The works division of a state railway runs repair shops and parts factories where staff still push trolleys between stores and benches. We intend to tender for a factory delivery robot: a self-driving carrier with a flat open deck and a touchscreen on a mast.

1. Carry 100 kg, in boxes with a base of up to 400 × 500 mm, lifted on by hand. Deck no higher than 420 mm.
2. Travel at 1 m/s and work 8 hours on a charge, at an average draw of 120 W. Recharge unattended within 10 hours.
3. At most 800 mm long, 550 mm wide, 1,300 mm high and 70 kg empty. Turn on the spot within a 1.0 m circle.
4. Dry halls, 5 to 35 °C, concrete floors, 10 mm sills, short 5 degree ramps. Stand on those ramps, loaded, without power.
5. Find its way without floor markings, and notice low and overhanging obstacles.
6. Use our existing docks, made for 38.4 V packs: two sprung contacts, 109 and 133 mm above the floor, positive on top, 43.2 V, 5 A. Allow 30 mm of sideways error. The robot's contacts must be dead away from the dock.
7. Screen of 7 inches, its middle 950 to 1,200 mm high. A 200 N push on it must leave no lasting bend.
8. A stop button within reach from front and rear. One person must be able to wheel a dead robot away.
9. We tender spares separately: drives, wheels and electronics should be catalogue goods, changed with hand tools. Battery change by one person in 15 minutes, without unloading the deck.
10. 400 a year. Only the first year is certain, so it must pay for all tooling. Price aim: 9,000 euros each.

We expect a maker of machinery with its own cutting, folding, machining, welding and coating, and suppliers for castings, mouldings, extrusions, formed plastics, rubber, springs, wiring and circuit boards.

The designer's answer:

**What the wheels must do**

The load is fixed at 100 kg. I set 55 kg for the robot itself, but my list of parts runs nearer 63. So I size drive and brakes for 165 kg, and use 55 kg where a light robot is the bad case.

Pulling away at 0.3 m/s² takes 165 × 0.3 = 50 N. Rolling at 2% adds 32 N, which makes 41 N at each of two driven tyres. A 5 degree ramp adds 141 N.

The 1.0 m circle decides the layout. A steered drive wheel in the nose with two fixed wheels at the rear would turn about the rear axle, and the nose corner would sweep about 1.28 m. Two driven wheels near the middle turn a 700 × 470 body within about 840 mm. I put their line 22 mm behind the middle, with a swivel castor near each corner.

Six wheels on concrete can't all touch unless some are sprung. If the springs carried the goods, springs soft enough for a 10 mm sill would sink about 100 mm under 1,000 N. So the castors are bolted to the frame and carry the load, and only the driven wheels are sprung. Less the 420 N on the driven tyres, the castors share about 1,200 N. Each is rated for 150 kg, so even one alone would hold that.

A vertical slide for each driven wheel would tend to bind, because the tyre stands 55 mm outside its middle. I use a trailing arm, pivoted 130 mm ahead of the axle. It swings 5.5 degrees each way, which moves the tyre 12.5 mm up or down, and rubber buffers end the travel. The coil spring gives 6.7 N/mm and is squeezed by 43 mm, 80 mm from the pivot: 288 × 80/130 = 177 N at the tyre, and about 210 N with the weight of wheel and arm.

Driving forward, the motor's reaction presses the tyre down by 82.5/130 = 0.63 of its pull. At a friction of 0.6 a tyre then grips to about 200 N. In reverse the same reaction lifts it, and grip falls to about 91 N. What this costs in turning and on ramps stays open under 3 and 4.

For the motor I weigh a geared motor against a hub motor. Between tyre and battery bay there are 61 mm, too short for motor, gearbox and brake in line. A 6.5 inch hub servo needs no gearing: 41 N × 0.0825 m = 3.4 N m against 5 rated and 15 peak, and 700 degrees a second is 1.0 m/s. It is bought with its encoder, two ball bearings and a spring-applied brake of 8 N m.

The arm is milled from 6061 aluminium, since its bush bore and axle seat would need machining in a casting too. A 10 mm steel plate clamps the axle's flat and takes the torque. Two bronze bushes run on a ground 20 mm sleeve. The overhung tyre loads each with about 242 × 55/35 = 380 N, plus half the direct load, or roughly 1.7 MPa, and under 3 at full motor torque.

**A frame with a slot through its nose**

A lidar on the mast would miss a low crate, and one on the deck would lose sight behind the boxes. I put it in the nose, in a slot from 146 to 196 mm high with a V-shaped back wall, so that it sees about 250 degrees. One depth camera looks ahead above the slot, for what lies below the lidar's beam, such as an empty pallet of 144 mm. A second looks down and forward from under the screen.

The slot cuts the front of the frame in two. The side walls therefore stand on the base pan only from 190 mm ahead of the middle, and reach forward over the slot as cantilevers 168 mm deep. They carry the mast. Below, ribs under the pan take the front castors' load back to the walls.

The price aim and the one certain year settle the process. A mould for the big cover at, say, 80,000 euros would put 200 euros on each robot. So the frame is laser-cut, folded and welded steel: 2 mm walls, and a 3 mm pan in S355. The body cover is one 3 mm ABS sheet bent hot round the front and rear corners, and the nose is thermoformed. Only the small head shell, full of bosses, earns an injection mould.

ABS shrinks more than steel. Cooling by 18 K takes about 0.9 mm off 700 mm, so the cover's lugs float 1.5 mm under their washers and the deck has a 2 mm seam.

The deck is 3 mm S355 on the side walls and two rails. Between the walls it spans 208 mm. If all 1,000 N stood at mid-span on a strip 300 mm long, the stress would be 52,000/450 = 116 MPa.

The mast is a closed steel tube, 156 × 42 × 1.5 mm. A 200 N push at the screen, 690 mm above its foot, gives 138 N m and 14 MPa. Four M6 screws hold the 5 mm foot to a 6 mm plate between the walls. Under the foot lies a separate piece of deck, so the main deck lifts off with the mast standing.

**Battery, power and cables**

A pack lifted out from above would mean unloading the deck and removing the electronics. I lay it low between the walls, in a drawer that leaves by the rear. The rear cover, hatch and lower panel form one door on two hooks. Two screws free the door and three plugs part. The pack's own two plugs and two more screws then free the drawer, which stops 111 mm out until its handle is lifted.

The pack is lithium iron phosphate, 38.4 V and 30 Ah: 1,152 Wh in a length of 288 mm. Electronics, brakes and lights take about 60 W, and steady loaded travel about as much again.

The dock contacts are two brass strips in an acetal block. A diode behind them keeps them dead. Both stop buttons cut the drive and drop the brakes. A release button on the mast lifts the brakes from the pack's standby output.

Motor leads leave through the hollow axles, are tied to posts under the pan and rise through grommets. The head's cables run inside the mast.

**Building and servicing it**

Weld and coat the frame. Bolt on castors and drive arms from below, with each arm clamped up against the 240 N of its spring, then fit the motor driver and the electronics tray from above. Nose, lidar, battery and rear door follow, then the cover, the mast with its head, and the deck. A motor unclamps from below, and its plugs are reached with the deck off.

**Against the list**

1. Load: met for the deck sheet, at 116 MPa of 355, and for the castors; the front ribs, half cut through where they cross, are to be worked out. Deck: met, at 375 mm, with about 600 × 460 mm free behind the mast.
2. Speed: met, 1.0 m/s. Eight hours: met, as 1,152/120 = 9.6, so the pack may lose a sixth of its charge to age and cold. One of 25 Ah would give exactly 8, with no reserve. Charging: met, about 6 hours at 5 A, or 8.6 if the electronics stay on and draw 1.5 A of it.
3. Size: met, at about 713 × 476 × 1,160 mm over head, screws and stop button, or 496 wide with the castors turned outward. Mass: met, 55 to 63 kg. Circle: met for size at 840 mm. Turning fully loaded is to be tested: the reversing tyre limits the torque to 2 × 91 × 0.191 = 35 N m, and I estimate 26 to 33 to swing the castors. The changes under 7 add to that, perhaps past the 35, so the test must include them; past it, stronger springs are needed.
4. Sills: to be tested. I expect a loaded robot to need a run of about 0.35 m/s at 10 mm. Ramps: climbing takes 7 N m a wheel, above the rated 5, so short ramps only, to be tested. Backing up one takes 87 N a tyre, too close to the 91 of grip, so it must climb nose first. Standing: met on an even ramp at a friction of 0.6, 182 N of grip and 194 of braking against 141. Over a dip that lets both tyres hang to the end of their travel, each still bears 180 N, but hangs 95 mm below the pivot, so the reaction lifts it by 95/129 of its pull. Grip is then 150, which is to be tested, as the friction is a guess. This is why the springs are soft and squeezed far: at twice the stiffness a hanging tyre would bear 150 N, grip would fall to about 125, and the robot could slide. Temperature: met for the cover's movement; electronics to be tested.
5. Finding its way and obstacles: to be tested. A bar 1.1 m high leaves the lower camera's view at about 1.5 m, so the computer must remember it. Stopping for people: missed, as the lidar is not a safety-rated scanner. A safety-rated one must replace it, and cut the drive and drop the brakes in time to stop short of anyone; its room, price and blind side astern are to be worked out.
6. Dock: met, with strips at 109 and 133 mm, the upper one positive, that reach 42 mm each way from the middle and are dead behind their diode. Finding it unaided is to be tested.
7. Screen: met, its middle at 1,070 mm. Push: the tube has ample margin, 14 MPa against the 140 at which DC01 may yield; the foot at its screws and the welds at the head are to be tested, with the base held down. Staying upright under that push: missed. A level 200 N gives 214 N m, which would tip an empty robot: its weight resists with at most about 540 × 0.30 = 162. Rear castors further back, a lower screen and ballast in the nose must let it stand that push, even with those castors turned forward, within 800 mm, 70 kg and the 1.0 m circle; how much of each is to be worked out. Loaded, it then pulls with 145 N on the ramp, too close to the 150 of grip at a guessed friction: standing there is to be tested at 170 kg.
8. Stops: met for reach from the front, about 1.15 m up. The rear one is only 305 mm up, so its cup is just 10 mm deep and the head stands 9 mm proud for the palm; in a cup 20 mm deeper it would take fingers. ISO 13850 advises at least 600 mm, so the buyer must be asked whether it may stay or needs a post. That it clears the existing docks is to be checked. Wheeling away: met, at about 32 N loaded on the level. When the pack is removed or wholly flat, its standby output can't feed the release. So a hand-held 36 V, 2 Ah battery comes in the box, with a 1 A fuse and the pack's two plugs, wired for ground and standby only. With the rear door off, it takes the pack's place at the plugs. The two brakes draw 16/36 = 0.44 A, so it can hold them off for over 4 hours.
9. Catalogue spares: met for castors, computers, motor driver and sensors; missed for the power, light and dock boards, which are our own; second sources for the hub servo are to be confirmed. Hand tools: met, as screws and plugs hold them. Will the buyer accept our three boards with full drawings? Battery change: met without unloading; the 15 minutes are to be timed.
10. Price: not costed. Folded steel and bent covers serve it; parts, labour and all tooling over the first 400 are to be added up before the tender.

One weakness lies outside the list. The sprung wheels carry 420 N of an empty robot's 540, so it starts to rock at a push on the screen of some 36 to 48 N, by my estimate. At 55 kg, both wheels at full bump bear 2 × 242 = 484 N and should leave the castors down, the rear ones only just, since the driven wheels stand behind the middle. On springs twice as stiff they would bear 550 and lift them. Less force at mid-travel would cost the loaded robot its grip, so I keep the 210 N a tyre and will weigh the first robot, front and rear. The ballast under 7 must be sized against this rocking too.

**It can still topple, slide away or hit someone**

The steadier stance under 7 and the safety-rated scanner under 5 aren't yet in the model that follows. Both hold up its release, and so do the rear stop's height and the test of standing on the ramp; the question about the boards doesn't.

design.py (build123d, millimetres) builds the pieces and their assembly, and ends with product, the parts list, where each made piece names the folder of its shop programs. Its other words: bodies: what moves as one, the first standing still; joins: how the copies of a body hold; joints: a tree, each at 0 in the pose drawn; holds_by: the pair that keeps a setting, or hand, or load; stops: copies that meet at the end of a range; rolls: how it runs on the floor; springs: their two ends; order: each copy with the way it comes from, and how far; show: about six seconds of the product at work; along: threaded on before the wire is fixed; prop: only held or worked on; carries: the load of its use; yearly: how many are made in a year; spec: the ratings, loads, sizes and flows of such a product; drives: what moves each axis; tools: tool points with their payload; harnesses: wires and cables with their ends, holds and runs, cut to length. Part 1 of 4:

FILE: design.py
"""Factory delivery robot for 100 kg, with screen mast. The nose points to -y, and +x is its left side."""
import functools
import math

from build123d import *


# Body
BODY_W, BODY_L, CORNER_R, COVER_T = 470, 700, 35, 3
SIDE_X, REAR_Y = BODY_W / 2, BODY_L / 2
SKIRT_Z, NOSE_Z, SLOT_Z, DECK_Z = 98, 146, 196, 375
SEAM, BOND = 0.5, 0.08  # gap between neighbouring covers; glue line
DECK_SEAM = 2  # takes up 1 of error in the bent cover and 18 K of cooling
SLOT_Y = -89  # where the lidar slot ends at the sides
VEE_X, VEE_Y = 62, -247  # corner of the slot's back wall
FRONT_Y, FRONT_LEAN = -325, 5.5  # upper front, at its lower edge
BOW_R, BOW_ANGLE = 1800, 6
NOSE_R, NOSE_BACK, NOSE_EDGE_R = 30, 13, 5
NOSE_DRAFT = 2.6  # the sides lean in by 3 degrees to leave the tool
LIDAR_OPENING, NOSE_VEE = (63, 68, 4), 12  # the nose's top ends so far behind the slot's wall
REAR_X = 196  # seam between body cover and rear cover
LIGHT_Z, LIGHT_H, LIGHT_SLANT = 169, 22, 3
LIGHT_SHORT, LIGHT_SHORT_Y, LIGHT_LONG, LIGHT_LONG_Y = 28, (-40, -2), 256, 150
SIDE_SCREWS = ((273, 196), (-216, 206))  # y, z
COLLAR_D, COLLAR_BORE, COLLAR_L, COLLAR_FLANGE, COLLAR_T = 5.4, 3.2, 3.3, 9, 0.8  # a side screw is tightened on its collar, and the cover slides under the flange
SIDE_SLOT, COVER_PAD_T = (7.8, 5.8), 10
EYE_Z, EYE_W, EYE_H = 211, 88, 23  # opening of the lower camera
BLOCK_W, BLOCK_T = 16, 12  # bonded screw blocks
LUG_L, LUG_W, LUG_HOLE, WASHER_D, WASHER_T = 24, 30, 7, 12, 1.6  # 1.5 of float each way under a washer, screwed at 0.6 N m
NOSE_BLOCKS = [(s * x, y) for x, y in ((80, -305), (172, -174)) for s in (1, -1)]

# Rear face, as x and z
HATCH_W, HATCH_H, HATCH_Z, HATCH_T = 194, 86, 309, 1.2
HATCH_SCREWS = [(x, HATCH_Z + z) for z in (38, -38) for x in (-92, 0, 92)]
HATCH_OPENING = (176, 66)
VENT_Z, VENT_D, VENT_PITCH, VENT_COUNT = 287, 3, 4.5, (39, 5)
CUP_AT, CUP_BORE, CUP_DEPTH, CUP_WALL, CUP_FLOOR, CUP_FLANGE = (-157, 305), 58, 10, 2, 3, 70  # the stop button's head stands 9 proud, for the palm
WINDOW_W, WINDOW_H, WINDOW_Z = 64, 41, 190
REAR_SCREWS = ((-110, 351), (-175, 185), (124, 185), (115, 280), (-138, 197), (138, 197), (-179, 265))
PANEL_X, PANEL_Z, TONGUE_X, TONGUE_Z = 183, 151, 98, 71
PANEL_SCREWS, TAIL_SCREWS = [[(s * 178, z) for s in (1, -1)] for z in (146, 103)]  # only the lower two go into the frame: without them the whole tail unhooks
TAIL_X, TAIL_SHOULDER_Z, TAIL_WINDOW, TAIL_WINDOW_Z = 188, 280, (112, 90, 8), 213
HOOK_X, HOOK_Z, HOOK_H, HOOK_L, HOOK_NOSE, HOOK_PLAY, NUT_RELIEF = 140, 348, 10, 14, 4, 0.4, 8
TAIL_LIFT = HOOK_NOSE + 0.5
STRIP_L, STRIP_W, STRIP_T, STRIP_PROUD, STRIP_EDGE_R = 85, 12, 12, 4, 3  # charging strips
STRIP_Z, STRIP_PITCH, STRIP_SCREW_PITCH, STRIP_THREAD, STRIP_PLAY = 121, 24, 68, 9, 0.2
LUG_WINDOW = (54, 9)  # a cable lug bears on the strip itself, not on plastic
INSULATOR_W, INSULATOR_H, INSULATOR_RISE, INSULATOR_T, COLLAR_WALL = 112, 52, 4, 8, 1.5
INSULATOR_STUD_X, INSULATOR_SCREW_Z = 50, 146
SONAR_Z, SONAR_PITCH, SONAR_D, SONAR_STUD_X = 86, 30, 23, 37
JACK_AT, POWER_AT = (75, 123), (-75, 126)

# Mast and head
MAST_W, MAST_D, MAST_T, MAST_Y = 156, 42, 1.5, -293
MAST_FRONT, MAST_BACK = MAST_Y - MAST_D / 2, MAST_Y + MAST_D / 2
FOOT_W, FOOT_D, FOOT_T, FOOT_Y = 212, 60, 5, -288
MAST_Z = DECK_Z + FOOT_T
FOOT_SCREWS = [(s * 94, FOOT_Y + y) for y in (-18, 18) for s in (1, -1)]
MAST_WAY, LINER_WALL, LINER_T = (90, 24), 3, 12  # cable opening and its rubber liner
CHEEK_D, CHEEK_H, CHEEK_T, CHEEK_HOLE_AT, CHEEK_HOLE_D = 44, 45, 3, (-12, 16), 4
CHIN_Z, CHIN_ANGLE, CHIN_L = 942, 43, 56
CHIN_TIP = (MAST_FRONT - CHIN_L * math.sin(math.radians(CHIN_ANGLE)), CHIN_Z + CHIN_L * math.cos(math.radians(CHIN_ANGLE)))
CHIN = Location((0, (MAST_FRONT + CHIN_TIP[0]) / 2, (CHIN_Z + CHIN_TIP[1]) / 2), (90 + CHIN_ANGLE, 0, 0))
VISOR_W, VISOR_H, VISOR_T, VISOR_OPENING = 124, 40, 2, (116, 30)
SERVICE_AT = (53, 1002)  # USB socket in the mast's back
RELEASE_AT, RELEASE_D = (MAST_Y - 2, 850), 20  # brake release button in the mast's right side
HEAD_W, HEAD_H, HEAD_R, HEAD_LEAN = 206, 162, 14, 26
SHELL_D, SHELL_T, DRAFT, HEAD_PLATE_T = 43, 3, 1, 2
HEAD = Location((0, -319, 1072), (90 - HEAD_LEAN, 0, 0))  # middle of the face
HEAD_SCREWS = [(s * u, v) for u, v in ((95, 73), (97, 0), (95, -73)) for s in (1, -1)] + [(0, 75)]
GLASS_W, GLASS_H, GLASS_R, GLASS_V, GLASS_T = 192, 111, 7, -2, 1
GASKET_T, GASKET_SEAT = 0.8, 0.55  # foam, squeezed by a third
HEAD_LEDGE = (60, 8, 3)  # backs the shell under the stop button
LCD_W, LCD_H, LCD_BACK = 165, 100, 9
GASKET_OPENING = (LCD_W + 2, LCD_H + 2, 1)
CLAMP_SCREWS = [(s * 62, GLASS_V + v) for v in (61, -61) for s in (1, -1)]
LCD_SCREWS = [(s * 14, GLASS_V + v) for v in (43, -43) for s in (1, -1)]
BUTTON_X, BUTTON_DEPTH = 44, 26

# Running gear
WHEEL_D, WHEEL_W, WHEEL_X, WHEEL_Y = 165, 48, 191, 22
AXLE_Z = WHEEL_D / 2
CASTER_X, CASTER_Y = 160, (-245, 264)
CASTER_D, CASTER_W, CASTER_H, CASTER_TRAIL = 100, 32, 128, 38
CASTER_PLATE, CASTER_HOLES = (85, 100, 3), (60, 80)
CASTER_HUB, CASTER_AXLE, CASTER_T, CASTER_RACE, CASTER_RACE_H = 44, 10, 2.5, 64, 10
RIM_D, ROTOR_BORE, MAGNET_D, STATOR_D, STACK, SLOTS, POLES = 124, 116, 104, 103, 24, 27, 30
AXLE_D, AXLE_FLAT, AXLE_L = 16, 6.5, 75
DRUM_D, DRUM_FACE, BOSS_D, BOSS_FACE = 102, 33, 40, 37  # the hub's raised outer side; faces from the tyre's middle
BRAKE_D, BRAKE_FACE, BRAKE_T, BRAKE_GAP = 88, 17, 2.5, 0.1

# Suspension: all four casters are bolted to the pan, and each drive wheel trails on a sprung arm
PIVOT_Y, SWING = -108, 5.5  # degrees each way: the tyre goes 12.5 below the casters' plane and 12.5 above it
CARRIER_W, CARRIER_X, CARRIER_Z, PIVOT_BOSS = 44, 136, 76.5, 42
CARRIER_TOP = AXLE_Z + PIVOT_BOSS / 2
CLAMP_HOLES, CLAMP_L, CLAMP_T, CLAMP_THREAD = (22, 32), 54, 10, 20  # the plate bears on the axle's flat, 0.5 clear of the carrier; its screws take 10 N m
SPRING_Y, SPRING_D, SPRING_WIRE, SPRING_COILS, SPRING_FREE = -28, 26, 3.2, 13.5, 121.5  # 6.7 N/mm, solid at 50: each tyre bears 210 N, 180 at full droop and 242 at full bump
SEAT_D, SEAT_T, SPIGOT_D, SPIGOT_H, SPIGOT_CHAMFER, SPRING_WAY = 28, 2, 19, 8, 1, 36
BUSH_D, BUSH_L, BUSH_FLANGE, BUSH_T, BUSH_PRESS = 26, 15, 32, 3, 0.04  # ISO 2795 flanged bush, s7 in H7
SLEEVE_D, SLEEVE_PLAY, END_PLAY, SLEEVE_CHAMFER = 20, 0.06, 0.3, 0.5
SLEEVE_L = CARRIER_W + 2 * BUSH_T + END_PLAY
BRACKET_T, BRACKET_L, BRACKET_FOOT, BRACKET_R, BRACKET_STUD_X, BRACKET_STUD_PITCH, BRACKET_SLOT = 4, 40, 34, 18, 24, 20, 8
BUFFER_W, BUFFER_T, BUFFER_R, BUFFER_SEAT, HEEL_Y = 30, 5, 3, 40, -150  # a buffer over the axle ends the bump, one on the arm's heel the droop

# Frame
PAN_T, WALL_T, THIN_T, DECK_T = 3, 2, 1.5, 3
PAN_Z, PAN_X, PAN_FRONT, FLANGE_Z = CASTER_H + PAN_T, 229, -325, 102
FRAME_TOP, FRAME_FRONT, FRAME_REAR = DECK_Z - DECK_T, -315, REAR_Y - COVER_T - 2 * WALL_T
TAIL_Y = FRAME_REAR + WALL_T  # where the tail frame lies on the rear bulkhead
BAY_X = 104  # inner face of the side walls
WALL_X, WALL_FLANGE_X, WALL_FOOT_Y = BAY_X + WALL_T, 130, -190
WELL_X, WELL_L, WELL_R, ARCH_Z, SILL_X, SILL_Y, SILL_TOP, SILL_NOTCH_R, SILL_NOTCH_Z = 162, 166, 16, 186, 220, (-80, 296), 205, 64, 94
ARCH_Y, SPRING_L = 123, ARCH_Z - CARRIER_TOP - 2 * SEAT_T
RIB_X, RIB_Y, RIB_H, CROSS_RIB_Y = 100, (-320, -133), CASTER_H - FLANGE_Z, -185
BULKHEAD_Y, BULKHEAD_LAP_Z, BULKHEAD_DIP_Z, REAR_BULKHEAD_X = -80, 190, 250, 200
OPENING_X, OPENING_Z, DRAWER_WAY_Z = BAY_X - 3, 357, 258  # service opening behind the tail, and the height that the drawer needs
CHANNEL_W, CHANNEL_H, CROSS_X, CROSS_Y, RAIL_X = 36, 25, 228, (-235, -100, 292), 186
RAIL_FRONT, RAIL_Z, RAIL_TAB = -308, FRAME_TOP - CHANNEL_H, 14
LUG_X = SIDE_X - COVER_T - LUG_L / 2
DECK_SCREW_Y = (-290, -60, 130, 325)
MAST_PLATE_T, MAST_PLATE_D = 6, 54
LEDGE_Z, CEILING_TAB_Y = SLOT_Z + THIN_T, -225
CEILING_STUDS = [(s * 88, y) for y in (-300, -268) for s in (1, -1)]
LIDAR_Y, LIDAR_Z, LIDAR_W, LIDAR_BASE_H, LIDAR_D, LIDAR_H, LIDAR_HOLES = -290, 114, 60, 33, 50, 80, 44
LIDAR_WELL_X, LIDAR_WELL_Y = 36, -222
LIDAR_SCREWS = [(s * 53, LIDAR_Y + y) for y in (-20, 20) for s in (1, -1)]
CAMERA_W, CAMERA_H, CAMERA_HOLES, CAMERA_Y = 90, 25, 45, -320
CAMERA_STUDS = [(s * 36, -277) for s in (1, -1)]
CAMERA_SET, BRIDGE_SCREW_X = 2.5, 52  # the upper camera lies so far behind the chin's face
GROMMET_D = 30
MOTOR_WAY = (58, -158)  # grommets in the base pan
WALL_WAY = (225, 300)  # grommets in the side walls

# Battery and electronics
BATTERY_W, BATTERY_L, BATTERY_H, BATTERY_Y, PAD_T = 186, 288, 112, 144, 5
BATTERY_Z, BATTERY_PORT, BATTERY_DATA_PORT = PAN_Z + THIN_T + PAD_T, (65, 85), (-48, 85)
STRAP_W, STRAP_FOOT, CUSHION_T, CUSHION_SEAT = 70, 22, 5, 3.4
PAD = (40, BATTERY_L - 10, 3)
STRAP_SCREWS = [(0, BATTERY_Y + s * (BATTERY_L / 2 + 14)) for s in (1, -1)]
PAN_REAR, PAN_WINDOW, PAN_WINDOW_Y = 290, (140, 164, 15), 182
LIP_X, LIP_Y, LIP_W, LIP_Z = 50, PAN_REAR + 2 * PAN_T, 24, 105  # the drawer's two lips stop on the pan's rear flange, and are screwed to it from behind
DRAWER_SCREWS = [(s * LIP_X, 113) for s in (1, -1)]  # x, z
DRAWER_X, DRAWER_FRONT, DRAWER_PLAY = BATTERY_W / 2 + 1 + THIN_T, BATTERY_Y - BATTERY_L / 2, 0.4
TOE_W, TOE_L, KEEPER_Y, KEEPER, KEEPER_GAP = 50, 14, -26, (90, 14), (56, 2.2)  # the drawer's toe slides under a keeper
CATCH_Y = 150  # this screw stays in: its head stops the drawer 111 out, before it can tip, until the handle is lifted
GUIDE_L, GUIDE_W, GUIDE_T, GUIDE_LEAD = 276, 7, 5, (4, 20)
HANDLE_D, HANDLE_L, HANDLE_REACH, HANDLE_R, HANDLE_AT = 6, 84, 28, 12, (-14, 198)
TRAY_X, TRAY_Z, TRAY_Y, TRAY_RIM = 97, 260, (-76, 270), 20  # it is lowered past the walls' grommets and tie mounts
REST_Y, REST_L, REST_H, REST_X, TRAY_SCREW_X = (-64, 125, 255), 24, 16, 78, 86  # three rests a side; the first two take screws
PC_AT, PC_SIZE, PC_HOLES = (-22, 8), (116, 110, 42), (128, 80)
CONTACTOR_AT, CONTACTOR_HOLES = (62, 88), 46
DRIVER_Z, DRIVER_SIZE, DRIVER_HOLES = 195, (150, 97, 31), (141, 60)  # on the bulkhead's front, in a well that is open from above
IMU_AT, IMU_HOLES = (72, WHEEL_Y), 44  # on the tray, over the axle line
FAN_Z, FAN_W, FAN_T, FAN_HOLES, FAN_BORE = 289, 60, 25, 50, 57
FAN_Y = CROSS_Y[2] + CHANNEL_W / 2 + WALL_T
PCB_T = 1.6
POWER_BOARD, POWER_BOARD_Y, POWER_BOARD_HOLES, POWER_BOARD_Z = (180, 124), 202, (170, 114), TRAY_Z + 4
CONTACTOR_HEADER, HEADER_PEGS = (61, -22), (12.34, 3, 3)  # Mega-Fit; its pegs' pitch, offset and holes
LIGHT_BOARD, LIGHT_BOARD_Y, LIGHT_BOARD_PITCH, LIGHT_PLUG_Y = (344, 18), 112, 110, 200
DOCK_BOARD, DOCK_BOARD_HOLES = (96, 32), 84
ANDROID_AT, ANDROID_SIZE, ANDROID_HOLES = (0, 21), (64, 70), (56, 38)
SPEAKER_U, SPEAKER_V, SPEAKER_DEPTH, TAIL_V = -84, -61, 28, 33
SCREEN_CLAMP = (152, 132)
CARTON, CARTON_T, CARTON_Y = (414, 503, 507), 3, 37

CLEAR, WIDE_M4 = {3: 3.4, 4: 4.5, 6: 6.6, 8: 9, 10: 10.5}, 5.5  # ISO 273 clearance holes; one that takes up a weldment's error
CLINCH, FLOATING_HOLE, STANDOFF_HOLE = {3: 4.2, 4: 5.4}, 7.4, 4.2  # holes of self-clinching nuts, floating M4 nuts and M3 standoffs
SIDES = (1, -1)
BASED = (Align.CENTER, Align.CENTER, Align.MIN)
HUNG = (Align.CENTER, Align.CENTER, Align.MAX)


def outline(*corners):
    """A face through corners (x, y) or (x, y, radius)."""
    spots, runs = [Vector(c[0], c[1]) for c in corners], []
    for k, (corner, p) in enumerate(zip(corners, spots)):
        r = corner[2] if len(corner) > 2 else 0
        a, b = (spots[k - 1] - p).normalized(), (spots[(k + 1) % len(spots)] - p).normalized()
        half = math.radians(a.get_angle(b)) / 2
        runs.append([p + a * (r / math.tan(half)), p + (a + b).normalized() * (r / math.sin(half) - r), p + b * (r / math.tan(half))] if r else [p])
    edges = []
    for run, following in zip(runs, runs[1:] + runs[:1]):
        edges += [Edge.make_three_point_arc(*run)] if len(run) > 1 else []
        edges.append(Edge.make_line(run[-1], following[0]))
    face = Face(Wire(edges))
    return face if face.normal_at().Z > 0 else -face


def folded(t, *corners):
    """The section of a sheet t thick that lies left of the line through corners; a third number is the inside radius, else t."""
    spots = [Vector(c[0], c[1]) for c in corners]
    ways = [(b - a).normalized() for a, b in zip(spots, spots[1:])]
    near, far = [], []
    for corner, p, a, b in zip(corners, spots, ways[:1] + ways, ways + ways[-1:]):
        r, turn = corner[2] if len(corner) > 2 else t, a.cross(b).Z
        q = p + Vector(-a.Y - b.Y, a.X + b.X) * (t / (1 + a.dot(b)))
        bent = abs(turn) > 1e-9
        near.append((p.X, p.Y, bent * (r + t * (turn > 0))))
        far.append((q.X, q.Y, bent * (r + t * (turn < 0))))
    return outline(*near, *far[::-1])


def bowed(half, front, r, inset=0):
    """Corners of a bowed front in plan, from -x to +x."""
    slope = math.radians(BOW_ANGLE)
    apex = front - BOW_R * (1 / math.cos(slope) - 1) + inset / math.cos(slope)
    y = apex + (half - inset) * math.tan(slope)
    return [(inset - half, y, r - inset), (0, apex, BOW_R - inset), (half - inset, y, r - inset)]


def vee(back, end=SLOT_Y):
    """Corners of the slot's back wall in plan, from -x to +x, set back by so much."""
    x = VEE_X + (end - VEE_Y - back) * (SIDE_X - COVER_T - VEE_X) / (SLOT_Y - VEE_Y)
    return [(-x, end), (-VEE_X, VEE_Y + back, 6), (VEE_X, VEE_Y + back, 6), (x, end)]


def facing(x, y, z, way, across=None):
    """A place whose z axis points that way."""
    return Plane((x, y, z), x_dir=across or ((0, 1, 0) if way[0] else (1, 0, 0)), z_dir=way).location


def spot(place, x=0, y=0, z=0):
    """Where a point of a placed piece lies in the product."""
    return [round(v, 3) for v in (place * Pos(x, y, z)).position]


def heading(place, x, y, z):
    """Where a direction of a placed piece points in the product."""
    return [round(v, 4) for v in (place * Pos(x, y, z)).position - place.position]


def upright(y):
    """The plane across the robot at y, with x and z as its axes; it looks forward."""
    return Plane.XZ.offset(-y)


UP, DOWN, AHEAD, BACK, LEFT, RIGHT = (0, 0, 1), (0, 0, -1), (0, -1, 0), (0, 1, 0), (1, 0, 0), (-1, 0, 0)
HANDS = ((1, "left", LEFT, RIGHT), (2, "right", RIGHT, LEFT))  # number, name, outward, inward
FRONT_TOP_Y = FRONT_Y - (DECK_Z - DECK_T - SLOT_Z) * math.tan(math.radians(FRONT_LEAN))


# ---- Covers

def light_field(length, grow=0):
    half, high = length / 2 + grow, LIGHT_H / 2 + grow
    return outline(*[(s * half + v * LIGHT_SLANT, v * high, 2 + grow) for s, v in ((-1, -1), (1, -1), (1, 1), (-1, 1))])


def make_body_cover():
    """One ABS sheet, bent hot round the front and both rear corners."""
    inner = SIDE_X - COVER_T
    leaning = Plane(Location((0, FRONT_Y, SLOT_Z), (FRONT_LEAN, 0, 0)))
    with BuildPart() as cover:
        with BuildSketch(leaning):
            add(folded(COVER_T, (inner, 300), *bowed(SIDE_X, 0, CORNER_R, COVER_T)[::-1], (-inner, 300)))
        extrude(amount=250, both=True)
        with Locations((0, SLOT_Y, SLOT_Z)):
            Box(2 * BODY_W, BODY_L, DECK_Z - SLOT_Z, align=(Align.CENTER, Align.MAX, Align.MIN), mode=Mode.INTERSECT)
        with BuildSketch(Plane.XY.offset(SKIRT_Z)):
            add(folded(COVER_T, (SIDE_X, SLOT_Y), (SIDE_X, REAR_Y, CORNER_R - COVER_T), (REAR_X, REAR_Y)))
            mirror(about=Plane.YZ)
        extrude(amount=DECK_Z - SKIRT_Z, dir=UP)
        with BuildSketch(Plane.YZ):
            with Locations(*[(y, LIGHT_Z) for y in LIGHT_SHORT_Y]):
                add(light_field(LIGHT_SHORT, 0.1))
            with Locations((LIGHT_LONG_Y, LIGHT_Z)):
                add(light_field(LIGHT_LONG, 0.1))
            with Locations(*SIDE_SCREWS):
                SlotOverall(*SIDE_SLOT)
        extrude(amount=BODY_W, both=True, mode=Mode.SUBTRACT)
        with BuildSketch(Plane(Location((0, FRONT_Y, EYE_Z), (90 + FRONT_LEAN, 0, 0)))):
            SlotOverall(EYE_W, EYE_H)
        extrude(amount=10, both=True, mode=Mode.SUBTRACT)
    return cover.part


def diffuser(length):
    with BuildPart() as pane:
        extrude(light_field(length), COVER_T)
    return pane.part


def make_long_diffuser():
    return diffuser(LIGHT_LONG)


def make_short_diffuser():
    return diffuser(LIGHT_SHORT)


def nose_form(inset, low, rear):
    """The nose as a solid that reaches down to low and back to rear, its faces set in by inset."""
    with BuildPart() as form:
        for z in (low, NOSE_Z - inset):
            rise = (z - SKIRT_Z) / (NOSE_Z - SKIRT_Z)
            half = SIDE_X - NOSE_DRAFT * rise
            with BuildSketch(Plane.XY.offset(z)):
                add(outline((inset - half, rear - 5 * rise), *bowed(half, NOSE_BACK * rise - REAR_Y, NOSE_R, inset), (half - inset, rear - 5 * rise)))
        loft(ruled=True)
        fillet(form.edges().group_by(Axis.Z)[-1].sort_by(Axis.Y)[:-1], NOSE_EDGE_R - inset)
    return form.part


def make_nose_cover():
    """Thermoformed ABS, routed."""
    with BuildPart() as nose:
        add(nose_form(0, SKIRT_Z, 0))
        add(nose_form(COVER_T, SKIRT_Z - 10, 20), mode=Mode.SUBTRACT)
        split(bisect_by=upright(SLOT_Y - SEAM), keep=Keep.TOP)
        with BuildSketch(Plane.XY.offset(NOSE_Z)):
            add(outline(*vee(NOSE_VEE)))
            with Locations((0, LIDAR_Y)):
                RectangleRounded(*LIDAR_OPENING)
        extrude(amount=-2 * COVER_T, mode=Mode.SUBTRACT)
    return nose.part


def make_slot_wall():
    with BuildPart() as wall:
        extrude(folded(COVER_T, *vee(0, SLOT_Y - COVER_T)), SLOT_Z - NOSE_Z - SEAM)
    return wall.part


def make_screw_block():
    with BuildPart() as block:
        with BuildSketch():
            RectangleRounded(BLOCK_W, BLOCK_W, 2)
            Circle(2, mode=Mode.SUBTRACT)  # M3 heat-set insert
        extrude(amount=BLOCK_T)
    return block.part


def make_cover_lug():
    with BuildPart() as lug:
        with BuildSketch():
            RectangleRounded(LUG_L, LUG_W, 1)
            Circle(LUG_HOLE / 2, mode=Mode.SUBTRACT)
        extrude(amount=BLOCK_T)
    return lug.part


def make_cover_pad():
    """Stands round a standoff on the sill, and backs the skirt."""
    with BuildPart() as pad:
        with BuildSketch():
            RectangleRounded(BLOCK_W, BLOCK_W, 2)
            Circle(CLEAR[4] / 2, mode=Mode.SUBTRACT)
        extrude(amount=COVER_PAD_T)
    return pad.part


def make_side_collar():
    bore, r, flange = COLLAR_BORE / 2, COLLAR_D / 2, COLLAR_FLANGE / 2
    return turned((bore, 0), (r, 0), (r, COLLAR_L), (flange, COLLAR_L), (flange, COLLAR_L + COLLAR_T), (bore, COLLAR_L + COLLAR_T))


TAIL_NUTS = [*HATCH_SCREWS, *REAR_SCREWS, *PANEL_SCREWS]


def make_tail_frame():
    """Makes one door of rear cover, hatch and lower panel, and hangs in the rear bulkhead by two hooks"""
    bend, top, back = HOOK_X - 2 * WALL_T, HOOK_Z + HOOK_H, TAIL_Y + WALL_T
    tip, throat = back - HOOK_L, FRAME_REAR - HOOK_PLAY
    half = [(OPENING_X, PANEL_Z + 3, 4), (OPENING_X, SKIRT_Z, 2), (TAIL_X, SKIRT_Z, 2), (TAIL_X, TAIL_SHOULDER_Z, 2), (bend, TAIL_SHOULDER_Z, 4), (bend, top)]
    with BuildPart() as frame:
        with BuildSketch(upright(back)):
            add(outline(*half, *[(-c[0], *c[1:]) for c in half[::-1]]))
            with Locations((0, HATCH_Z)):
                RectangleRounded(*HATCH_OPENING, 12, mode=Mode.SUBTRACT)
            with Locations((0, TAIL_WINDOW_Z)):
                RectangleRounded(*TAIL_WINDOW, mode=Mode.SUBTRACT)
            with Locations(CUP_AT):
                Circle(CUP_FLANGE / 2 + 1, mode=Mode.SUBTRACT)
            with Locations(*TAIL_NUTS):
                Circle(CLINCH[3] / 2, mode=Mode.SUBTRACT)
            with Locations(*TAIL_SCREWS):
                Circle(CLEAR[3] / 2, mode=Mode.SUBTRACT)
        extrude(amount=WALL_T)
        with BuildSketch(Plane.XY.offset(HOOK_Z)):
            add(folded(WALL_T, (HOOK_X, tip), (HOOK_X, back), (bend - 1, back)))
        mirror(extrude(amount=HOOK_H), about=Plane.YZ)
        with BuildSketch(Plane.YZ.offset(HOOK_X - WALL_T)):
            add(outline((tip, HOOK_Z), (tip, HOOK_Z - HOOK_NOSE), (throat - 2, HOOK_Z - HOOK_NOSE), (throat, HOOK_Z - 2), (throat, HOOK_Z)))
        mirror(extrude(amount=WALL_T), about=Plane.YZ)
    return frame.part


def make_rear_cover():
    x, notch, top = REAR_X - SEAM, PANEL_X + SEAM, PANEL_Z + SEAM
    with BuildPart() as cover:
        with BuildSketch():
            add(outline((-x, SKIRT_Z), (-notch, SKIRT_Z), (-notch, top, 3), (notch, top, 3), (notch, SKIRT_Z), (x, SKIRT_Z), (x, DECK_Z), (-x, DECK_Z)))
            with Locations((0, HATCH_Z)):
                RectangleRounded(*HATCH_OPENING, 3, mode=Mode.SUBTRACT)
            with Locations((0, WINDOW_Z)):
                RectangleRounded(WINDOW_W + 0.2, WINDOW_H + 0.2, 1.6, mode=Mode.SUBTRACT)
            with Locations(CUP_AT):
                Circle(CUP_BORE / 2, mode=Mode.SUBTRACT)
            with Locations(*HATCH_SCREWS, *REAR_SCREWS):
                Circle(CLEAR[3] / 2, mode=Mode.SUBTRACT)
        extrude(amount=COVER_T)
    return cover.part


def make_stop_cup():
    """The recess of the rear stop button; its flange is bonded behind the rear cover."""
    r = CUP_BORE / 2
    with BuildPart() as cup:
        with BuildSketch(Plane.XZ):
            add(outline((r, 0), (CUP_FLANGE / 2, 0), (CUP_FLANGE / 2, CUP_WALL), (r + CUP_WALL, 3 * CUP_WALL + 1), (r - 1, CUP_DEPTH + CUP_FLOOR), (8.1, CUP_DEPTH + CUP_FLOOR), (8.1, CUP_DEPTH), (r - 3, CUP_DEPTH, 2)))
        revolve(axis=Axis.Z)
    return cup.part


def make_dock_window():
    with BuildPart() as window:
        with BuildSketch():
            RectangleRounded(WINDOW_W, WINDOW_H, 1.5)
        extrude(amount=COVER_T)
    return window.part


def make_hatch():
    with BuildPart() as hatch:
        with BuildSketch():
            with Locations((0, HATCH_Z)):
                RectangleRounded(HATCH_W, HATCH_H, 4)
            with Locations(*HATCH_SCREWS):
                Circle(CLEAR[3] / 2, mode=Mode.SUBTRACT)
            with Locations((0, VENT_Z)), GridLocations(VENT_PITCH, VENT_PITCH, *VENT_COUNT):
                Circle(VENT_D / 2, mode=Mode.SUBTRACT)
        extrude(amount=HATCH_T)
    return hatch.part


PANEL_STUDS = [(s * x, z) for x, z in ((INSULATOR_STUD_X, STRIP_Z), (SONAR_STUD_X, SONAR_Z)) for s in SIDES]


def make_lower_panel():
    half = [(TONGUE_X, TONGUE_Z, 2), (TONGUE_X, SKIRT_Z, 2), (PANEL_X, SKIRT_Z, 2), (PANEL_X, PANEL_Z, 2.5)]
    with BuildPart() as panel:
        with BuildSketch():
            add(outline(*half, *[(-x, z, r) for x, z, r in half[::-1]]))
            with Locations((0, STRIP_Z)), GridLocations(0, STRIP_PITCH, 1, 2):
                SlotOverall(STRIP_L + 2 * COLLAR_WALL + 0.6, STRIP_W + 2 * COLLAR_WALL + 0.6, mode=Mode.SUBTRACT)
            with Locations((0, SONAR_Z)), GridLocations(SONAR_PITCH, 0, 2, 1):
                Circle(SONAR_D / 2 + 0.25, mode=Mode.SUBTRACT)
            with Locations(JACK_AT):
                Circle(5.6, mode=Mode.SUBTRACT)  # M11 socket
            with Locations(POWER_AT):
                Circle(11.1, mode=Mode.SUBTRACT)  # 22 mm push button
            with Locations(*PANEL_SCREWS, *TAIL_SCREWS, (0, INSULATOR_SCREW_Z)):
                Circle(CLEAR[3] / 2, mode=Mode.SUBTRACT)
            with Locations(*PANEL_STUDS):
                Circle(1.5, mode=Mode.SUBTRACT)  # flush M3 studs
        extrude(amount=COVER_T)
    return panel.part


def make_charging_strip():
    with BuildPart() as strip:
        with BuildSketch():
            SlotOverall(STRIP_L, STRIP_W)
        extrude(amount=STRIP_T)
        fillet(strip.edges().group_by(Axis.Z)[-1], STRIP_EDGE_R)
        with GridLocations(STRIP_SCREW_PITCH / 2, 0, 3, 1):
            Cylinder(2, STRIP_THREAD, align=BASED, mode=Mode.SUBTRACT)  # M4
    return strip.part


STRIP_SEAT = INSULATOR_T + COVER_T + STRIP_PROUD - STRIP_T


def make_insulator():
    """Acetal; its two collars reach through the lower panel."""
    with BuildPart() as block:
        with Locations((0, INSULATOR_RISE)):
            Box(INSULATOR_W, INSULATOR_H, INSULATOR_T, align=BASED)
        with BuildSketch(Plane.XY.offset(INSULATOR_T)), GridLocations(0, STRIP_PITCH, 1, 2):
            SlotOverall(STRIP_L + 2 * COLLAR_WALL + STRIP_PLAY, STRIP_W + 2 * COLLAR_WALL + STRIP_PLAY)
        extrude(amount=COVER_T)
        with BuildSketch(Plane.XY.offset(STRIP_SEAT)), GridLocations(0, STRIP_PITCH, 1, 2):
            SlotOverall(STRIP_L + STRIP_PLAY, STRIP_W + STRIP_PLAY)
        extrude(amount=STRIP_T, mode=Mode.SUBTRACT)
        with BuildSketch(), GridLocations(0, STRIP_PITCH, 1, 2):
            SlotOverall(*LUG_WINDOW)
        extrude(amount=STRIP_SEAT, mode=Mode.SUBTRACT)
        with GridLocations(STRIP_SCREW_PITCH, STRIP_PITCH, 2, 2):
            Hole(CLEAR[4] / 2)
        with GridLocations(2 * INSULATOR_STUD_X, 0, 2, 1):
            Hole(CLEAR[3] / 2)
        with Locations((0, INSULATOR_SCREW_Z - STRIP_Z)):
            Hole(1.5)  # M3
    return block.part


def deck_plan():
    inset = COVER_T + DECK_SEAM
    x, y = SIDE_X - inset, REAR_Y - inset
    return outline((-x, y, CORNER_R - inset), *bowed(SIDE_X, FRONT_TOP_Y, CORNER_R, inset), (x, y, CORNER_R - inset))


DECK_SCREWS = [(s * RAIL_X, y) for s in SIDES for y in DECK_SCREW_Y]


def make_deck():
    with BuildPart() as deck:
        with BuildSketch():
            add(deck_plan())
            with Locations((0, FOOT_Y + (FOOT_D + DECK_SEAM) / 2)):  # it lifts off past the mast
                Rectangle(FOOT_W + DECK_SEAM, BODY_L, align=(Align.CENTER, Align.MAX), mode=Mode.SUBTRACT)
        extrude(amount=DECK_T)
        with Locations(*[(x, y, DECK_T) for x, y in DECK_SCREWS]):
            CounterSinkHole(2.5, 4.5, counter_sink_angle=90)  # ISO 10642 M4
    return deck.part


def make_deck_insert():
    """The part of the deck that stays under the mast."""
    with BuildPart() as insert:
        with BuildSketch():
            add(deck_plan())
            with Locations((0, FOOT_Y + FOOT_D / 2)):
                Rectangle(FOOT_W, BODY_L, align=(Align.CENTER, Align.MAX), mode=Mode.INTERSECT)
            with Locations((0, MAST_Y)):
                SlotOverall(*MAST_WAY, mode=Mode.SUBTRACT)
            with Locations(*FOOT_SCREWS):
                Circle(CLEAR[6] / 2, mode=Mode.SUBTRACT)
        extrude(amount=DECK_T)
    return insert.part


# ---- Mast and head

HEAD_D = SHELL_D + HEAD_PLATE_T
HEAD_HEEL = spot(HEAD, 0, -HEAD_H / 2 - 0.3, -HEAD_D)[1:]
HEAD_SLOPE = math.tan(math.radians(HEAD_LEAN))


def under_head(y):
    """The height at which the mast meets the head's underside, or its back."""
    return HEAD_HEEL[1] + max((HEAD_HEEL[0] - y) * HEAD_SLOPE, (y - HEAD_HEEL[0]) / HEAD_SLOPE)


def make_mast_channel():
    """The mast's back and both sides."""
    x, bend, tip = MAST_W / 2, MAST_BACK - 2 * MAST_T, CHIN_TIP[0]
    with BuildPart() as mast:
        with BuildSketch(Plane.XY.offset(MAST_Z)):
            add(folded(MAST_T, (x, tip), (x, MAST_BACK), (-x, MAST_BACK), (-x, tip)))
        extrude(amount=under_head(bend) - MAST_Z)
        with BuildSketch(Plane.YZ):
            add(outline((tip, MAST_Z), (MAST_FRONT, MAST_Z), (MAST_FRONT, CHIN_Z, MAST_T), CHIN_TIP))
            add(outline((tip, under_head(tip)), HEAD_HEEL, (bend, under_head(bend)), (tip, under_head(bend))))
        extrude(amount=MAST_W, both=True, mode=Mode.SUBTRACT)
        with Locations((0, MAST_BACK - MAST_T / 2, under_head(bend))):
            Box(MAST_W - 6 * MAST_T, MAST_T, under_head(MAST_BACK - MAST_T) - under_head(bend), align=BASED)
        with BuildSketch(upright(MAST_BACK)), Locations(SERVICE_AT):
            Rectangle(15.4, 7.4)  # snap-in USB-A socket
        extrude(amount=MAST_T, mode=Mode.SUBTRACT)
        with BuildSketch(Plane.YZ.offset(-x)), Locations(RELEASE_AT):
            Circle(RELEASE_D / 2 + 0.1)
        extrude(amount=MAST_T, mode=Mode.SUBTRACT)
    return mast.part


def make_mast_front():
    with BuildPart() as front:
        with BuildSketch(Plane.YZ):
            add(folded(MAST_T, (CHIN_TIP[0], under_head(CHIN_TIP[0] + MAST_T)), CHIN_TIP, (MAST_FRONT, CHIN_Z), (MAST_FRONT, MAST_Z)))
        extrude(amount=MAST_W / 2 - MAST_T, both=True)
        with BuildSketch(Plane(CHIN)):
            RectangleRounded(*VISOR_OPENING, 3)
        extrude(amount=2 * MAST_T, both=True, mode=Mode.SUBTRACT)
    return front.part


def make_mast_foot():
    with BuildPart() as foot:
        with BuildSketch():
            with Locations((0, FOOT_Y)):
                RectangleRounded(FOOT_W, FOOT_D, 3)
            with Locations((0, MAST_Y)):
                SlotOverall(*MAST_WAY, mode=Mode.SUBTRACT)
        extrude(amount=FOOT_T)
        with Locations(*[(x, y, FOOT_T) for x, y in FOOT_SCREWS]):
            CounterSinkHole(CLEAR[6] / 2, 6.75, counter_sink_angle=90)  # ISO 10642 M6
    return foot.part


def make_mast_cheek():
    with BuildPart() as cheek:
        extrude(outline((-CHEEK_D / 2, 0), (CHEEK_D / 2, 0), (CHEEK_D / 2, CHEEK_H, 2), (-CHEEK_D / 2, CHEEK_H, 2)), CHEEK_T)
        with Locations(CHEEK_HOLE_AT):
            Hole(CHEEK_HOLE_D / 2)
    return cheek.part


def make_visor():
    """Infrared-passing window of the upper camera."""
    with BuildPart() as visor:
        with BuildSketch():
            RectangleRounded(VISOR_W, VISOR_H, 6)
        extrude(amount=VISOR_T)
    return visor.part


NECK_W, NECK_TOP = 146, -14  # opening between head and mast


def make_head_plate():
    with BuildPart() as plate:
        with BuildSketch():
            RectangleRounded(HEAD_W, HEAD_H, HEAD_R)
            with Locations((0, NECK_TOP)):
                RectangleRounded(NECK_W, HEAD_H, 8, align=(Align.CENTER, Align.MAX), mode=Mode.SUBTRACT)
            with Locations(*HEAD_SCREWS):
                Circle(CLEAR[3] / 2, mode=Mode.SUBTRACT)
        extrude(amount=HEAD_PLATE_T)
    return plate.part


def head_form(inset, edge_r=0):
    """The head as a drafted solid, its faces set in by inset."""
    with BuildPart() as form:
        with BuildSketch(Plane.XY.offset(-SHELL_D)):
            RectangleRounded(HEAD_W - 2 * inset, HEAD_H - 2 * inset, HEAD_R - inset)
        extrude(amount=SHELL_D - inset, taper=DRAFT)
        if edge_r:
            fillet(form.edges().group_by(Axis.Z)[-1], edge_r)
    return form.part


def button_seat(x):
    """On the head's drafted top, in the head's own frame."""
    return Location((x, HEAD_H / 2 - (SHELL_D - BUTTON_DEPTH) * math.tan(math.radians(DRAFT)), -BUTTON_DEPTH), (DRAFT - 90, 0, 0))


def button_bore(x):
    """A button's hole runs the way that its slide is drawn."""
    return button_seat(x) * Rot(-DRAFT, 0, 0)


BUTTON_HOLES = ((-BUTTON_X, 16.2), (BUTTON_X, 19.2))
SOUND_SLOTS = [SPEAKER_U + u for u in (-4.4, 0, 4.4)]  # in the underside


def make_head_shell():
    """Moulded ABS; the face lies on z = 0."""
    with BuildPart() as shell:
        add(head_form(0, 2))
        add(head_form(SHELL_T, 0.8), mode=Mode.SUBTRACT)
        for u, v in HEAD_SCREWS:  # bosses, joined fully to the wall
            outward = math.degrees(math.atan2((v > 0) - (v < 0), (u > 0) - (u < 0)))
            with BuildSketch(Plane.XY.offset(-SHELL_T)), Locations(Location((u, v), outward)):
                add(outline((-3.9, -3.9, 3.8), (3.8, -3.9), (3.8, 3.9), (-3.9, 3.9, 3.8)))
            extrude(amount=SHELL_T - SHELL_D, taper=0.6)
        with Locations(*[(u, v, -SHELL_D) for u, v in HEAD_SCREWS]):
            Cone(2, 1.64, SHELL_D - SHELL_T, align=BASED, mode=Mode.SUBTRACT)  # M3 heat-set inserts
        with Locations(*[(u, v, -LCD_BACK) for u, v in CLAMP_SCREWS]):
            Cone(3.9, 4, LCD_BACK - SHELL_T, align=BASED)
            Cylinder(2, LCD_BACK - SHELL_T, align=BASED, mode=Mode.SUBTRACT)
        with BuildSketch(), Locations((0, GLASS_V)):
            RectangleRounded(GLASS_W + 0.6, GLASS_H + 0.6, GLASS_R + 0.3)
        extrude(amount=-GLASS_T - GASKET_SEAT, mode=Mode.SUBTRACT)
        with BuildSketch(), Locations((0, GLASS_V)):
            RectangleRounded(LCD_W + 1, LCD_H + 1, 1)
        extrude(amount=-SHELL_T, mode=Mode.SUBTRACT)
        with BuildSketch(upright(-HEAD_H / 2)):
            with Locations((0, -SHELL_D)):
                Trapezoid(NECK_W, 20, 87, align=(Align.CENTER, Align.MIN))
            with Locations(*[(u, -SHELL_D) for u in SOUND_SLOTS]):
                Trapezoid(2.6, 22, 90 - DRAFT, align=(Align.CENTER, Align.MIN))
        extrude(amount=-SHELL_T - 1, mode=Mode.SUBTRACT)
        for x, d in BUTTON_HOLES:
            with Locations(button_bore(x)):
                Cylinder(d / 2, 2 * SHELL_T + 2, mode=Mode.SUBTRACT)
    return shell.part


def make_touchscreen():
    with BuildPart() as screen:
        with BuildSketch(), Locations((0, GLASS_V)):
            RectangleRounded(GLASS_W, GLASS_H, GLASS_R)
        extrude(amount=-GLASS_T)
        with Locations((0, GLASS_V)):
            Box(LCD_W, LCD_H, LCD_BACK, align=HUNG)
        with Locations((4 - LCD_W / 2, TAIL_V, -LCD_BACK)):
            Box(5, 18, 3, align=HUNG)  # its flat cable leaves here
        with Locations(*[(u, v, -LCD_BACK) for u, v in LCD_SCREWS]):
            Cylinder(1.5, 5.5, align=BASED, mode=Mode.SUBTRACT)
    return screen.part


# ---- Casters

CASTER_AXLE_AT = Location((0, CASTER_TRAIL, CASTER_D / 2 - CASTER_H), (0, 90, 0))
CASTER_CROWN = -CASTER_PLATE[2] - CASTER_RACE_H


def make_caster_plate():
    with BuildPart() as plate:
        Box(*CASTER_PLATE, align=HUNG)
        fillet(plate.edges().filter_by(Axis.Z), 7.5)
        with GridLocations(*CASTER_HOLES, 2, 2):
            Hole(CLEAR[8] / 2)
        with Locations((0, 0, -CASTER_PLATE[2])):
            Cone(0.46 * CASTER_RACE, 0.36 * CASTER_RACE, 0.45 * CASTER_RACE_H, align=HUNG)  # upper ball race
            Cylinder(CASTER_AXLE / 2 + 1, CASTER_RACE_H + CASTER_T + 0.2, align=HUNG)  # king pin
        with Locations((0, 0, CASTER_CROWN - CASTER_T - 0.2)):
            Cone(6, 9, 3, align=HUNG)
    return plate.part


def make_caster_fork():
    axle = CASTER_D / 2 - CASTER_H
    with BuildPart() as fork:
        with BuildSketch(Plane.XZ):
            x = CASTER_HUB / 2 + CASTER_T
            add(folded(CASTER_T, (x, -CASTER_H), (x, CASTER_CROWN, 4), (-x, CASTER_CROWN, 4), (-x, -CASTER_H)))
        extrude(amount=CASTER_D, both=True)
        with BuildSketch(Plane.YZ):
            r = CASTER_RACE / 2
            add(outline((r, CASTER_CROWN), (-r, CASTER_CROWN), (-r, CASTER_CROWN - 14, 10), (CASTER_TRAIL - 12, axle - 13, 14), (CASTER_TRAIL + 18, axle - 13, 12), (r, CASTER_CROWN - 10)))
        extrude(amount=CASTER_D, both=True, mode=Mode.INTERSECT)
        with Locations((0, 0, CASTER_CROWN)):
            Cone(CASTER_RACE / 2, 0.46 * CASTER_RACE, 0.5 * CASTER_RACE_H, align=BASED)  # lower ball race
            Cylinder(CASTER_AXLE / 2 + 1.1, 3 * CASTER_RACE_H, mode=Mode.SUBTRACT)
        with Locations(CASTER_AXLE_AT):
            Cylinder(CASTER_AXLE / 2, 2 * x + 12)
        with BuildSketch(Plane(CASTER_AXLE_AT).offset(x), Plane(CASTER_AXLE_AT).offset(-x - 5)):
            RegularPolygon(8, 6, major_radius=False)  # bolt head and nut
        extrude(amount=5)
    return fork.part


def make_caster_wheel():
    r, w, hub = CASTER_D / 2, CASTER_W / 2, CASTER_HUB / 2 - 0.2
    half = [(CASTER_AXLE / 2 + 0.1, hub), (11, hub), (11, w - 2), (r - 13, w - 2), (r - 12, w), (r, w, 11)]
    with BuildPart() as wheel:
        with BuildSketch(Plane.XZ):
            add(outline(*half, *[(c[0], -c[1], *c[2:]) for c in half[::-1]]))
        revolve(axis=Axis.Z)
    return wheel.part


# ---- Hub motor with brake, bought whole: z runs outward along the axle from the tyre's middle

def turned(*corners):
    with BuildPart() as part:
        with BuildSketch(Plane.XZ):
            add(outline(*corners))
        revolve(axis=Axis.Z)
    return part.part


def ring(bore, d, z0, z1):
    return turned((bore / 2, z0), (d / 2, z0), (d / 2, z1), (bore / 2, z1))


COVER_SCREW_R, COVER_FACE, OUTBOARD_BEARING = 58, -19, (25, 34)
DISC_LUGS, DISC_LUG_R = 6, 46
LEAD_WAY_D, LEAD_WAY_Z = 9, -10  # the axle's bore and the cross hole that meets it
ENCODER_BORE, ENCODER_D, ENCODER_RING_T = 46, 69, 3
ENCODER_R, HALL_R, HALL_PITCH = 26, 31.5, 3 * 360 / SLOTS  # the two tracks; a Hall sensor at every third tooth


def make_tyre():
    r, w = WHEEL_D / 2, WHEEL_W / 2
    return turned((RIM_D / 2, -w), (r, -w, 11), (r, w, 11), (RIM_D / 2, w))


def make_rotor_shell():
    r, bore, drum, boss, (near, far) = RIM_D / 2, ROTOR_BORE / 2, DRUM_D / 2, BOSS_D / 2, OUTBOARD_BEARING
    outside = [(r, COVER_FACE), (r, 24), (r - 4, 24), (r - 7, 21), (drum, 21), (drum - 0.5, DRUM_FACE, 2), (boss, DRUM_FACE), (boss - 1, BOSS_FACE, 1.5), (0, BOSS_FACE)]
    inside = [(0, far + 1), (13, far + 1), (13, far), (16, far), (16, near), (20, near), (21, DRUM_FACE - 3), (DISC_LUG_R, DRUM_FACE - 3), (DISC_LUG_R, 18), (54, 18), (54, 13), (bore, 13), (bore, -13), (54, -13), (54, COVER_FACE)]
    with BuildPart() as shell:
        add(turned(*outside, *inside))
        with Locations((0, 0, near)), PolarLocations(DISC_LUG_R, DISC_LUGS):
            Box(4.4, 10.2, 10, align=HUNG, mode=Mode.SUBTRACT)  # keyways for the brake disc
        with Locations((0, 0, COVER_FACE)), PolarLocations(COVER_SCREW_R, 6):
            Cylinder(2, 5.5, align=BASED, mode=Mode.SUBTRACT)
    return shell.part


def make_rotor_magnets():
    """Thirty magnets bonded into a steel ring."""
    with BuildPart() as magnets:
        with BuildSketch():
            Circle(ROTOR_BORE / 2)
            Circle(MAGNET_D / 2 + 3, mode=Mode.SUBTRACT)
            with PolarLocations(MAGNET_D / 2 + 2, POLES):
                Rectangle(4, 9.5)
        extrude(amount=13, both=True)
    return magnets.part


def make_rotor_cover():
    with BuildPart() as cover:
        add(turned((9.5, -28), (22, -28), (25, -22), (RIM_D / 2, -22), (RIM_D / 2, COVER_FACE), (22, COVER_FACE), (21, -16), (17.5, -16), (17.5, -26), (14.5, -26), (14.5, -26.5), (9.5, -26.5)))
        with PolarLocations(COVER_SCREW_R, 6):
            Hole(CLEAR[4] / 2)
    return cover.part

def make_motor_axle():
    r, way, (near, far) = AXLE_D / 2, LEAD_WAY_D / 2, OUTBOARD_BEARING
    with BuildPart() as axle:
        add(turned((way, -AXLE_L), (r - 0.5, -AXLE_L), (r, 0.5 - AXLE_L), (r, -30), (8.5, -30), (8.5, -16), (10, -16), (10, near), (7.5, near), (7.5, far), (0, far), (0, LEAD_WAY_Z + way), (way, LEAD_WAY_Z + way)))
        with Locations((AXLE_FLAT, 0, -31)):
            Box(r, AXLE_D, AXLE_L, align=(Align.MIN, Align.CENTER, Align.MAX), mode=Mode.SUBTRACT)  # the flat takes the torque
        with Locations(Location((0, 0, LEAD_WAY_Z), (0, -90, 0))):
            Cylinder(way, 12, align=BASED, mode=Mode.SUBTRACT)  # way for the leads
    return axle.part


def make_stator():
    with BuildPart() as stator:
        with BuildSketch():
            Circle(STATOR_D / 2)
            Circle(STATOR_D / 2 - 2, mode=Mode.SUBTRACT)
            with PolarLocations(STATOR_D / 2, SLOTS, start_angle=180 / SLOTS):
                Rectangle(6, 2, mode=Mode.SUBTRACT)
            with PolarLocations(42, SLOTS):
                Rectangle(17, 4)
            Circle(35)
            Circle(30, mode=Mode.SUBTRACT)
        extrude(amount=STACK / 2, both=True)
        with BuildSketch():  # spider
            Circle(31)
            Circle(10, mode=Mode.SUBTRACT)
            with PolarLocations(21, 6):
                Circle(5, mode=Mode.SUBTRACT)
        extrude(amount=5, both=True)
    return stator.part


def make_winding():
    with BuildPart() as winding:
        with PolarLocations(43, SLOTS):
            Box(11, 8, STACK + 6)
            Box(11, 4, STACK, mode=Mode.SUBTRACT)
        add(ring(78, 84, STACK / 2 + 2, STACK / 2 + 4))  # links between the coils
    return winding.part


def make_encoder_board():
    with BuildPart() as board:
        add(ring(ENCODER_BORE, ENCODER_D, -STACK / 2 - PCB_T, -STACK / 2))
        with Locations((0, 0, -STACK / 2 - PCB_T)):
            with PolarLocations(HALL_R, 3, angular_range=3 * HALL_PITCH):
                Box(5, 5, 2, align=HUNG)  # Hall sensors
            with PolarLocations(ENCODER_R, 1, start_angle=-HALL_PITCH):
                Box(5, 5, 2, align=HUNG)  # encoder chip
    return board.part


def make_encoder_ring():
    """Bonded ferrite on the rotor cover. Its outer track repeats the rotor's poles for the Hall sensors; its inner track has 64 poles for the encoder chip."""
    return ring(ENCODER_BORE, ENCODER_D, COVER_FACE, COVER_FACE + ENCODER_RING_T)


def make_brake_magnet():
    return ring(20, 58, 5, BRAKE_FACE)


def make_brake_plate():
    return ring(20, BRAKE_D, 0, BRAKE_T)


def make_brake_disc():
    with BuildPart() as disc:
        with BuildSketch():
            Circle(DISC_LUG_R - 0.5)
            Circle(BRAKE_D / 2 - 10, mode=Mode.SUBTRACT)
            with PolarLocations(DISC_LUG_R, DISC_LUGS):
                Rectangle(4, 10)
        extrude(amount=BRAKE_T)
    return disc.part


def make_carton():
    """The load."""
    with BuildPart() as carton:
        Box(*CARTON, align=BASED)
        with Locations((0, 0, CARTON_T)):
            Box(*[size - 2 * CARTON_T for size in CARTON], align=BASED, mode=Mode.SUBTRACT)
    return carton.part


# ---- Frame: laser-cut and folded steel, stitch welded

CASTER_BOLTS = [(s * CASTER_X + a * CASTER_HOLES[0] / 2, y + b * CASTER_HOLES[1] / 2) for y in CASTER_Y for s in SIDES for a in SIDES for b in SIDES]
PIVOT_STUDS = [(s * CARRIER_X + a * (SLEEVE_L / 2 + BRACKET_STUD_X), PIVOT_Y + b * BRACKET_STUD_PITCH / 2) for s in SIDES for a in SIDES for b in SIDES]
WELL_Y = (WHEEL_Y - WELL_L / 2, WHEEL_Y + WELL_L / 2)


def make_base_pan():
    bend, nose, tail = PAN_X - 2 * PAN_T, PAN_FRONT + 29, FRAME_REAR - 29
    half = [(LIDAR_WELL_X, LIDAR_WELL_Y, 10), (LIDAR_WELL_X, PAN_FRONT, 3), (bend - 33, PAN_FRONT), (bend, nose), (bend, WELL_Y[0]), (WELL_X, WELL_Y[0], WELL_R), (WELL_X, WELL_Y[1], WELL_R),
            (bend, WELL_Y[1]), (bend, tail), (REAR_X, FRAME_REAR), (OPENING_X, FRAME_REAR), (OPENING_X, PAN_REAR, 5)]
    with BuildPart() as pan:
        with BuildSketch(Plane.XY.offset(CASTER_H)):
            add(outline(*half, *[(-c[0], *c[1:]) for c in half[::-1]]))
            with Locations(*CASTER_BOLTS):
                Circle(CLEAR[8] / 2, mode=Mode.SUBTRACT)
            with Locations(*PIVOT_STUDS):
                Circle(3, mode=Mode.SUBTRACT)  # flush M6 studs
            with Locations((0, SPRING_Y)), GridLocations(2 * CARRIER_X, 0, 2, 1):
                Circle(SPRING_WAY / 2, mode=Mode.SUBTRACT)
            with Locations((0, PAN_WINDOW_Y)):
                RectangleRounded(*PAN_WINDOW, mode=Mode.SUBTRACT)  # saves weight; the drawer covers it
            with Locations(*NOSE_BLOCKS):
                Circle(CLEAR[3] / 2, mode=Mode.SUBTRACT)
            with Locations(*LIDAR_SCREWS):
                Circle(CLINCH[4] / 2, mode=Mode.SUBTRACT)
            with Locations((0, MOTOR_WAY[1])), GridLocations(2 * MOTOR_WAY[0], 0, 2, 1):
                Circle(GROMMET_D / 2, mode=Mode.SUBTRACT)
        extrude(amount=PAN_T)
        for y0, y1 in ((nose, WELL_Y[0]), (WELL_Y[1], tail)):
            with BuildSketch(upright(y1)):
                add(folded(PAN_T, (PAN_X, FLANGE_Z), (PAN_X, PAN_Z), (bend - 1, PAN_Z)))
            mirror(extrude(amount=y1 - y0), about=Plane.YZ)
        with BuildSketch(Plane.YZ):
            add(folded(PAN_T, (LIP_Y, FLANGE_Z), (LIP_Y, PAN_Z), (PAN_REAR - 1, PAN_Z)))
        extrude(amount=LIP_X + LIP_W / 2, both=True)
        with BuildSketch(upright(LIP_Y)), Locations(*DRAWER_SCREWS):
            Circle(CLINCH[4] / 2)
        extrude(amount=PAN_T, mode=Mode.SUBTRACT)
    return pan.part


def make_nose_rib():
    with BuildPart() as rib:
        with BuildSketch():
            add(outline((RIB_Y[0], 0), (RIB_Y[0], -10, 2), (RIB_Y[0] + 40, -RIB_H), (RIB_Y[1], -RIB_H, 2), (RIB_Y[1], 0)))
            with Locations((CROSS_RIB_Y, -RIB_H)):
                Rectangle(PAN_T + 0.3, RIB_H + 0.3, mode=Mode.SUBTRACT)
        extrude(amount=PAN_T)
    return rib.part


def make_cross_rib():
    """Carries the front casters' load from the pan's flanges to the walls; it is halved into the nose ribs and welded all round."""
    x = PAN_X - PAN_T - 0.3
    half = [(x, -RIB_H), (x, -PAN_T), (x - PAN_T, 0)]
    with BuildPart() as rib:
        with BuildSketch():
            add(outline(*half, *[(-u, v) for u, v in half[::-1]]))
            with GridLocations(2 * RIB_X, 0, 2, 1):
                Rectangle(PAN_T + 0.3, RIB_H + 0.3, mode=Mode.SUBTRACT)
        extrude(amount=PAN_T)
    return rib.part


WALL_WINDOWS = ((-262, 268, 60, 70), (-160, 268, 90, 70), (215, 211, 170, 54))  # y, z, length, height


def make_left_wall():
    ledge_end, ledge, top = FRAME_FRONT + 60, LEDGE_Z + 2 * WALL_T, FRAME_TOP - 2 * WALL_T
    with BuildPart() as wall:
        with BuildSketch(Plane.YZ.offset(BAY_X)):
            add(outline((WALL_FOOT_Y, PAN_Z), (FRAME_REAR, PAN_Z), (FRAME_REAR, top), (FRAME_FRONT, top), (FRAME_FRONT, ledge), (ledge_end, ledge), (ledge_end, ledge + 2), (WALL_FOOT_Y, ledge + 2, 4)))
            with Locations((BULKHEAD_Y - WALL_T / 2, BULKHEAD_LAP_Z)):
                Rectangle(WALL_T + 0.2, 100, align=(Align.CENTER, Align.MAX), mode=Mode.SUBTRACT)
            with Locations(*[(y, RAIL_Z - CHANNEL_H) for y in CROSS_Y]):
                Rectangle(CHANNEL_W + 0.5, CHANNEL_H + 0.4, align=(Align.CENTER, Align.MIN), mode=Mode.SUBTRACT)
            for y, z, length, height in WALL_WINDOWS:
                with Locations((y, z)):
                    RectangleRounded(length, height, 12, mode=Mode.SUBTRACT)
            with Locations(WALL_WAY):
                Circle(GROMMET_D / 2, mode=Mode.SUBTRACT)
        extrude(amount=WALL_T)
        with BuildSketch(upright(FRAME_REAR)):
            add(folded(WALL_T, (WALL_FLANGE_X, FRAME_TOP), (BAY_X, FRAME_TOP), (BAY_X, top - 1)))
        extrude(amount=FRAME_REAR - FRAME_FRONT)
        with BuildSketch(upright(ledge_end)):
            add(folded(WALL_T, (WALL_X - 28, LEDGE_Z), (WALL_X, LEDGE_Z), (WALL_X, ledge + 1)))
        extrude(amount=ledge_end - FRAME_FRONT)
        with Locations(*[(x, y, LEDGE_Z) for x, y in CEILING_STUDS if x > 0]):
            Cylinder(CLEAR[4] / 2, WALL_T, align=BASED, mode=Mode.SUBTRACT)
    return wall.part


def make_right_wall():
    with BuildPart() as wall:
        mirror(make_left_wall(), about=Plane.YZ)
    return wall.part


DRIVER_SCREWS = [(a * DRIVER_HOLES[0] / 2, DRIVER_Z + b * DRIVER_HOLES[1] / 2) for a in SIDES for b in SIDES]
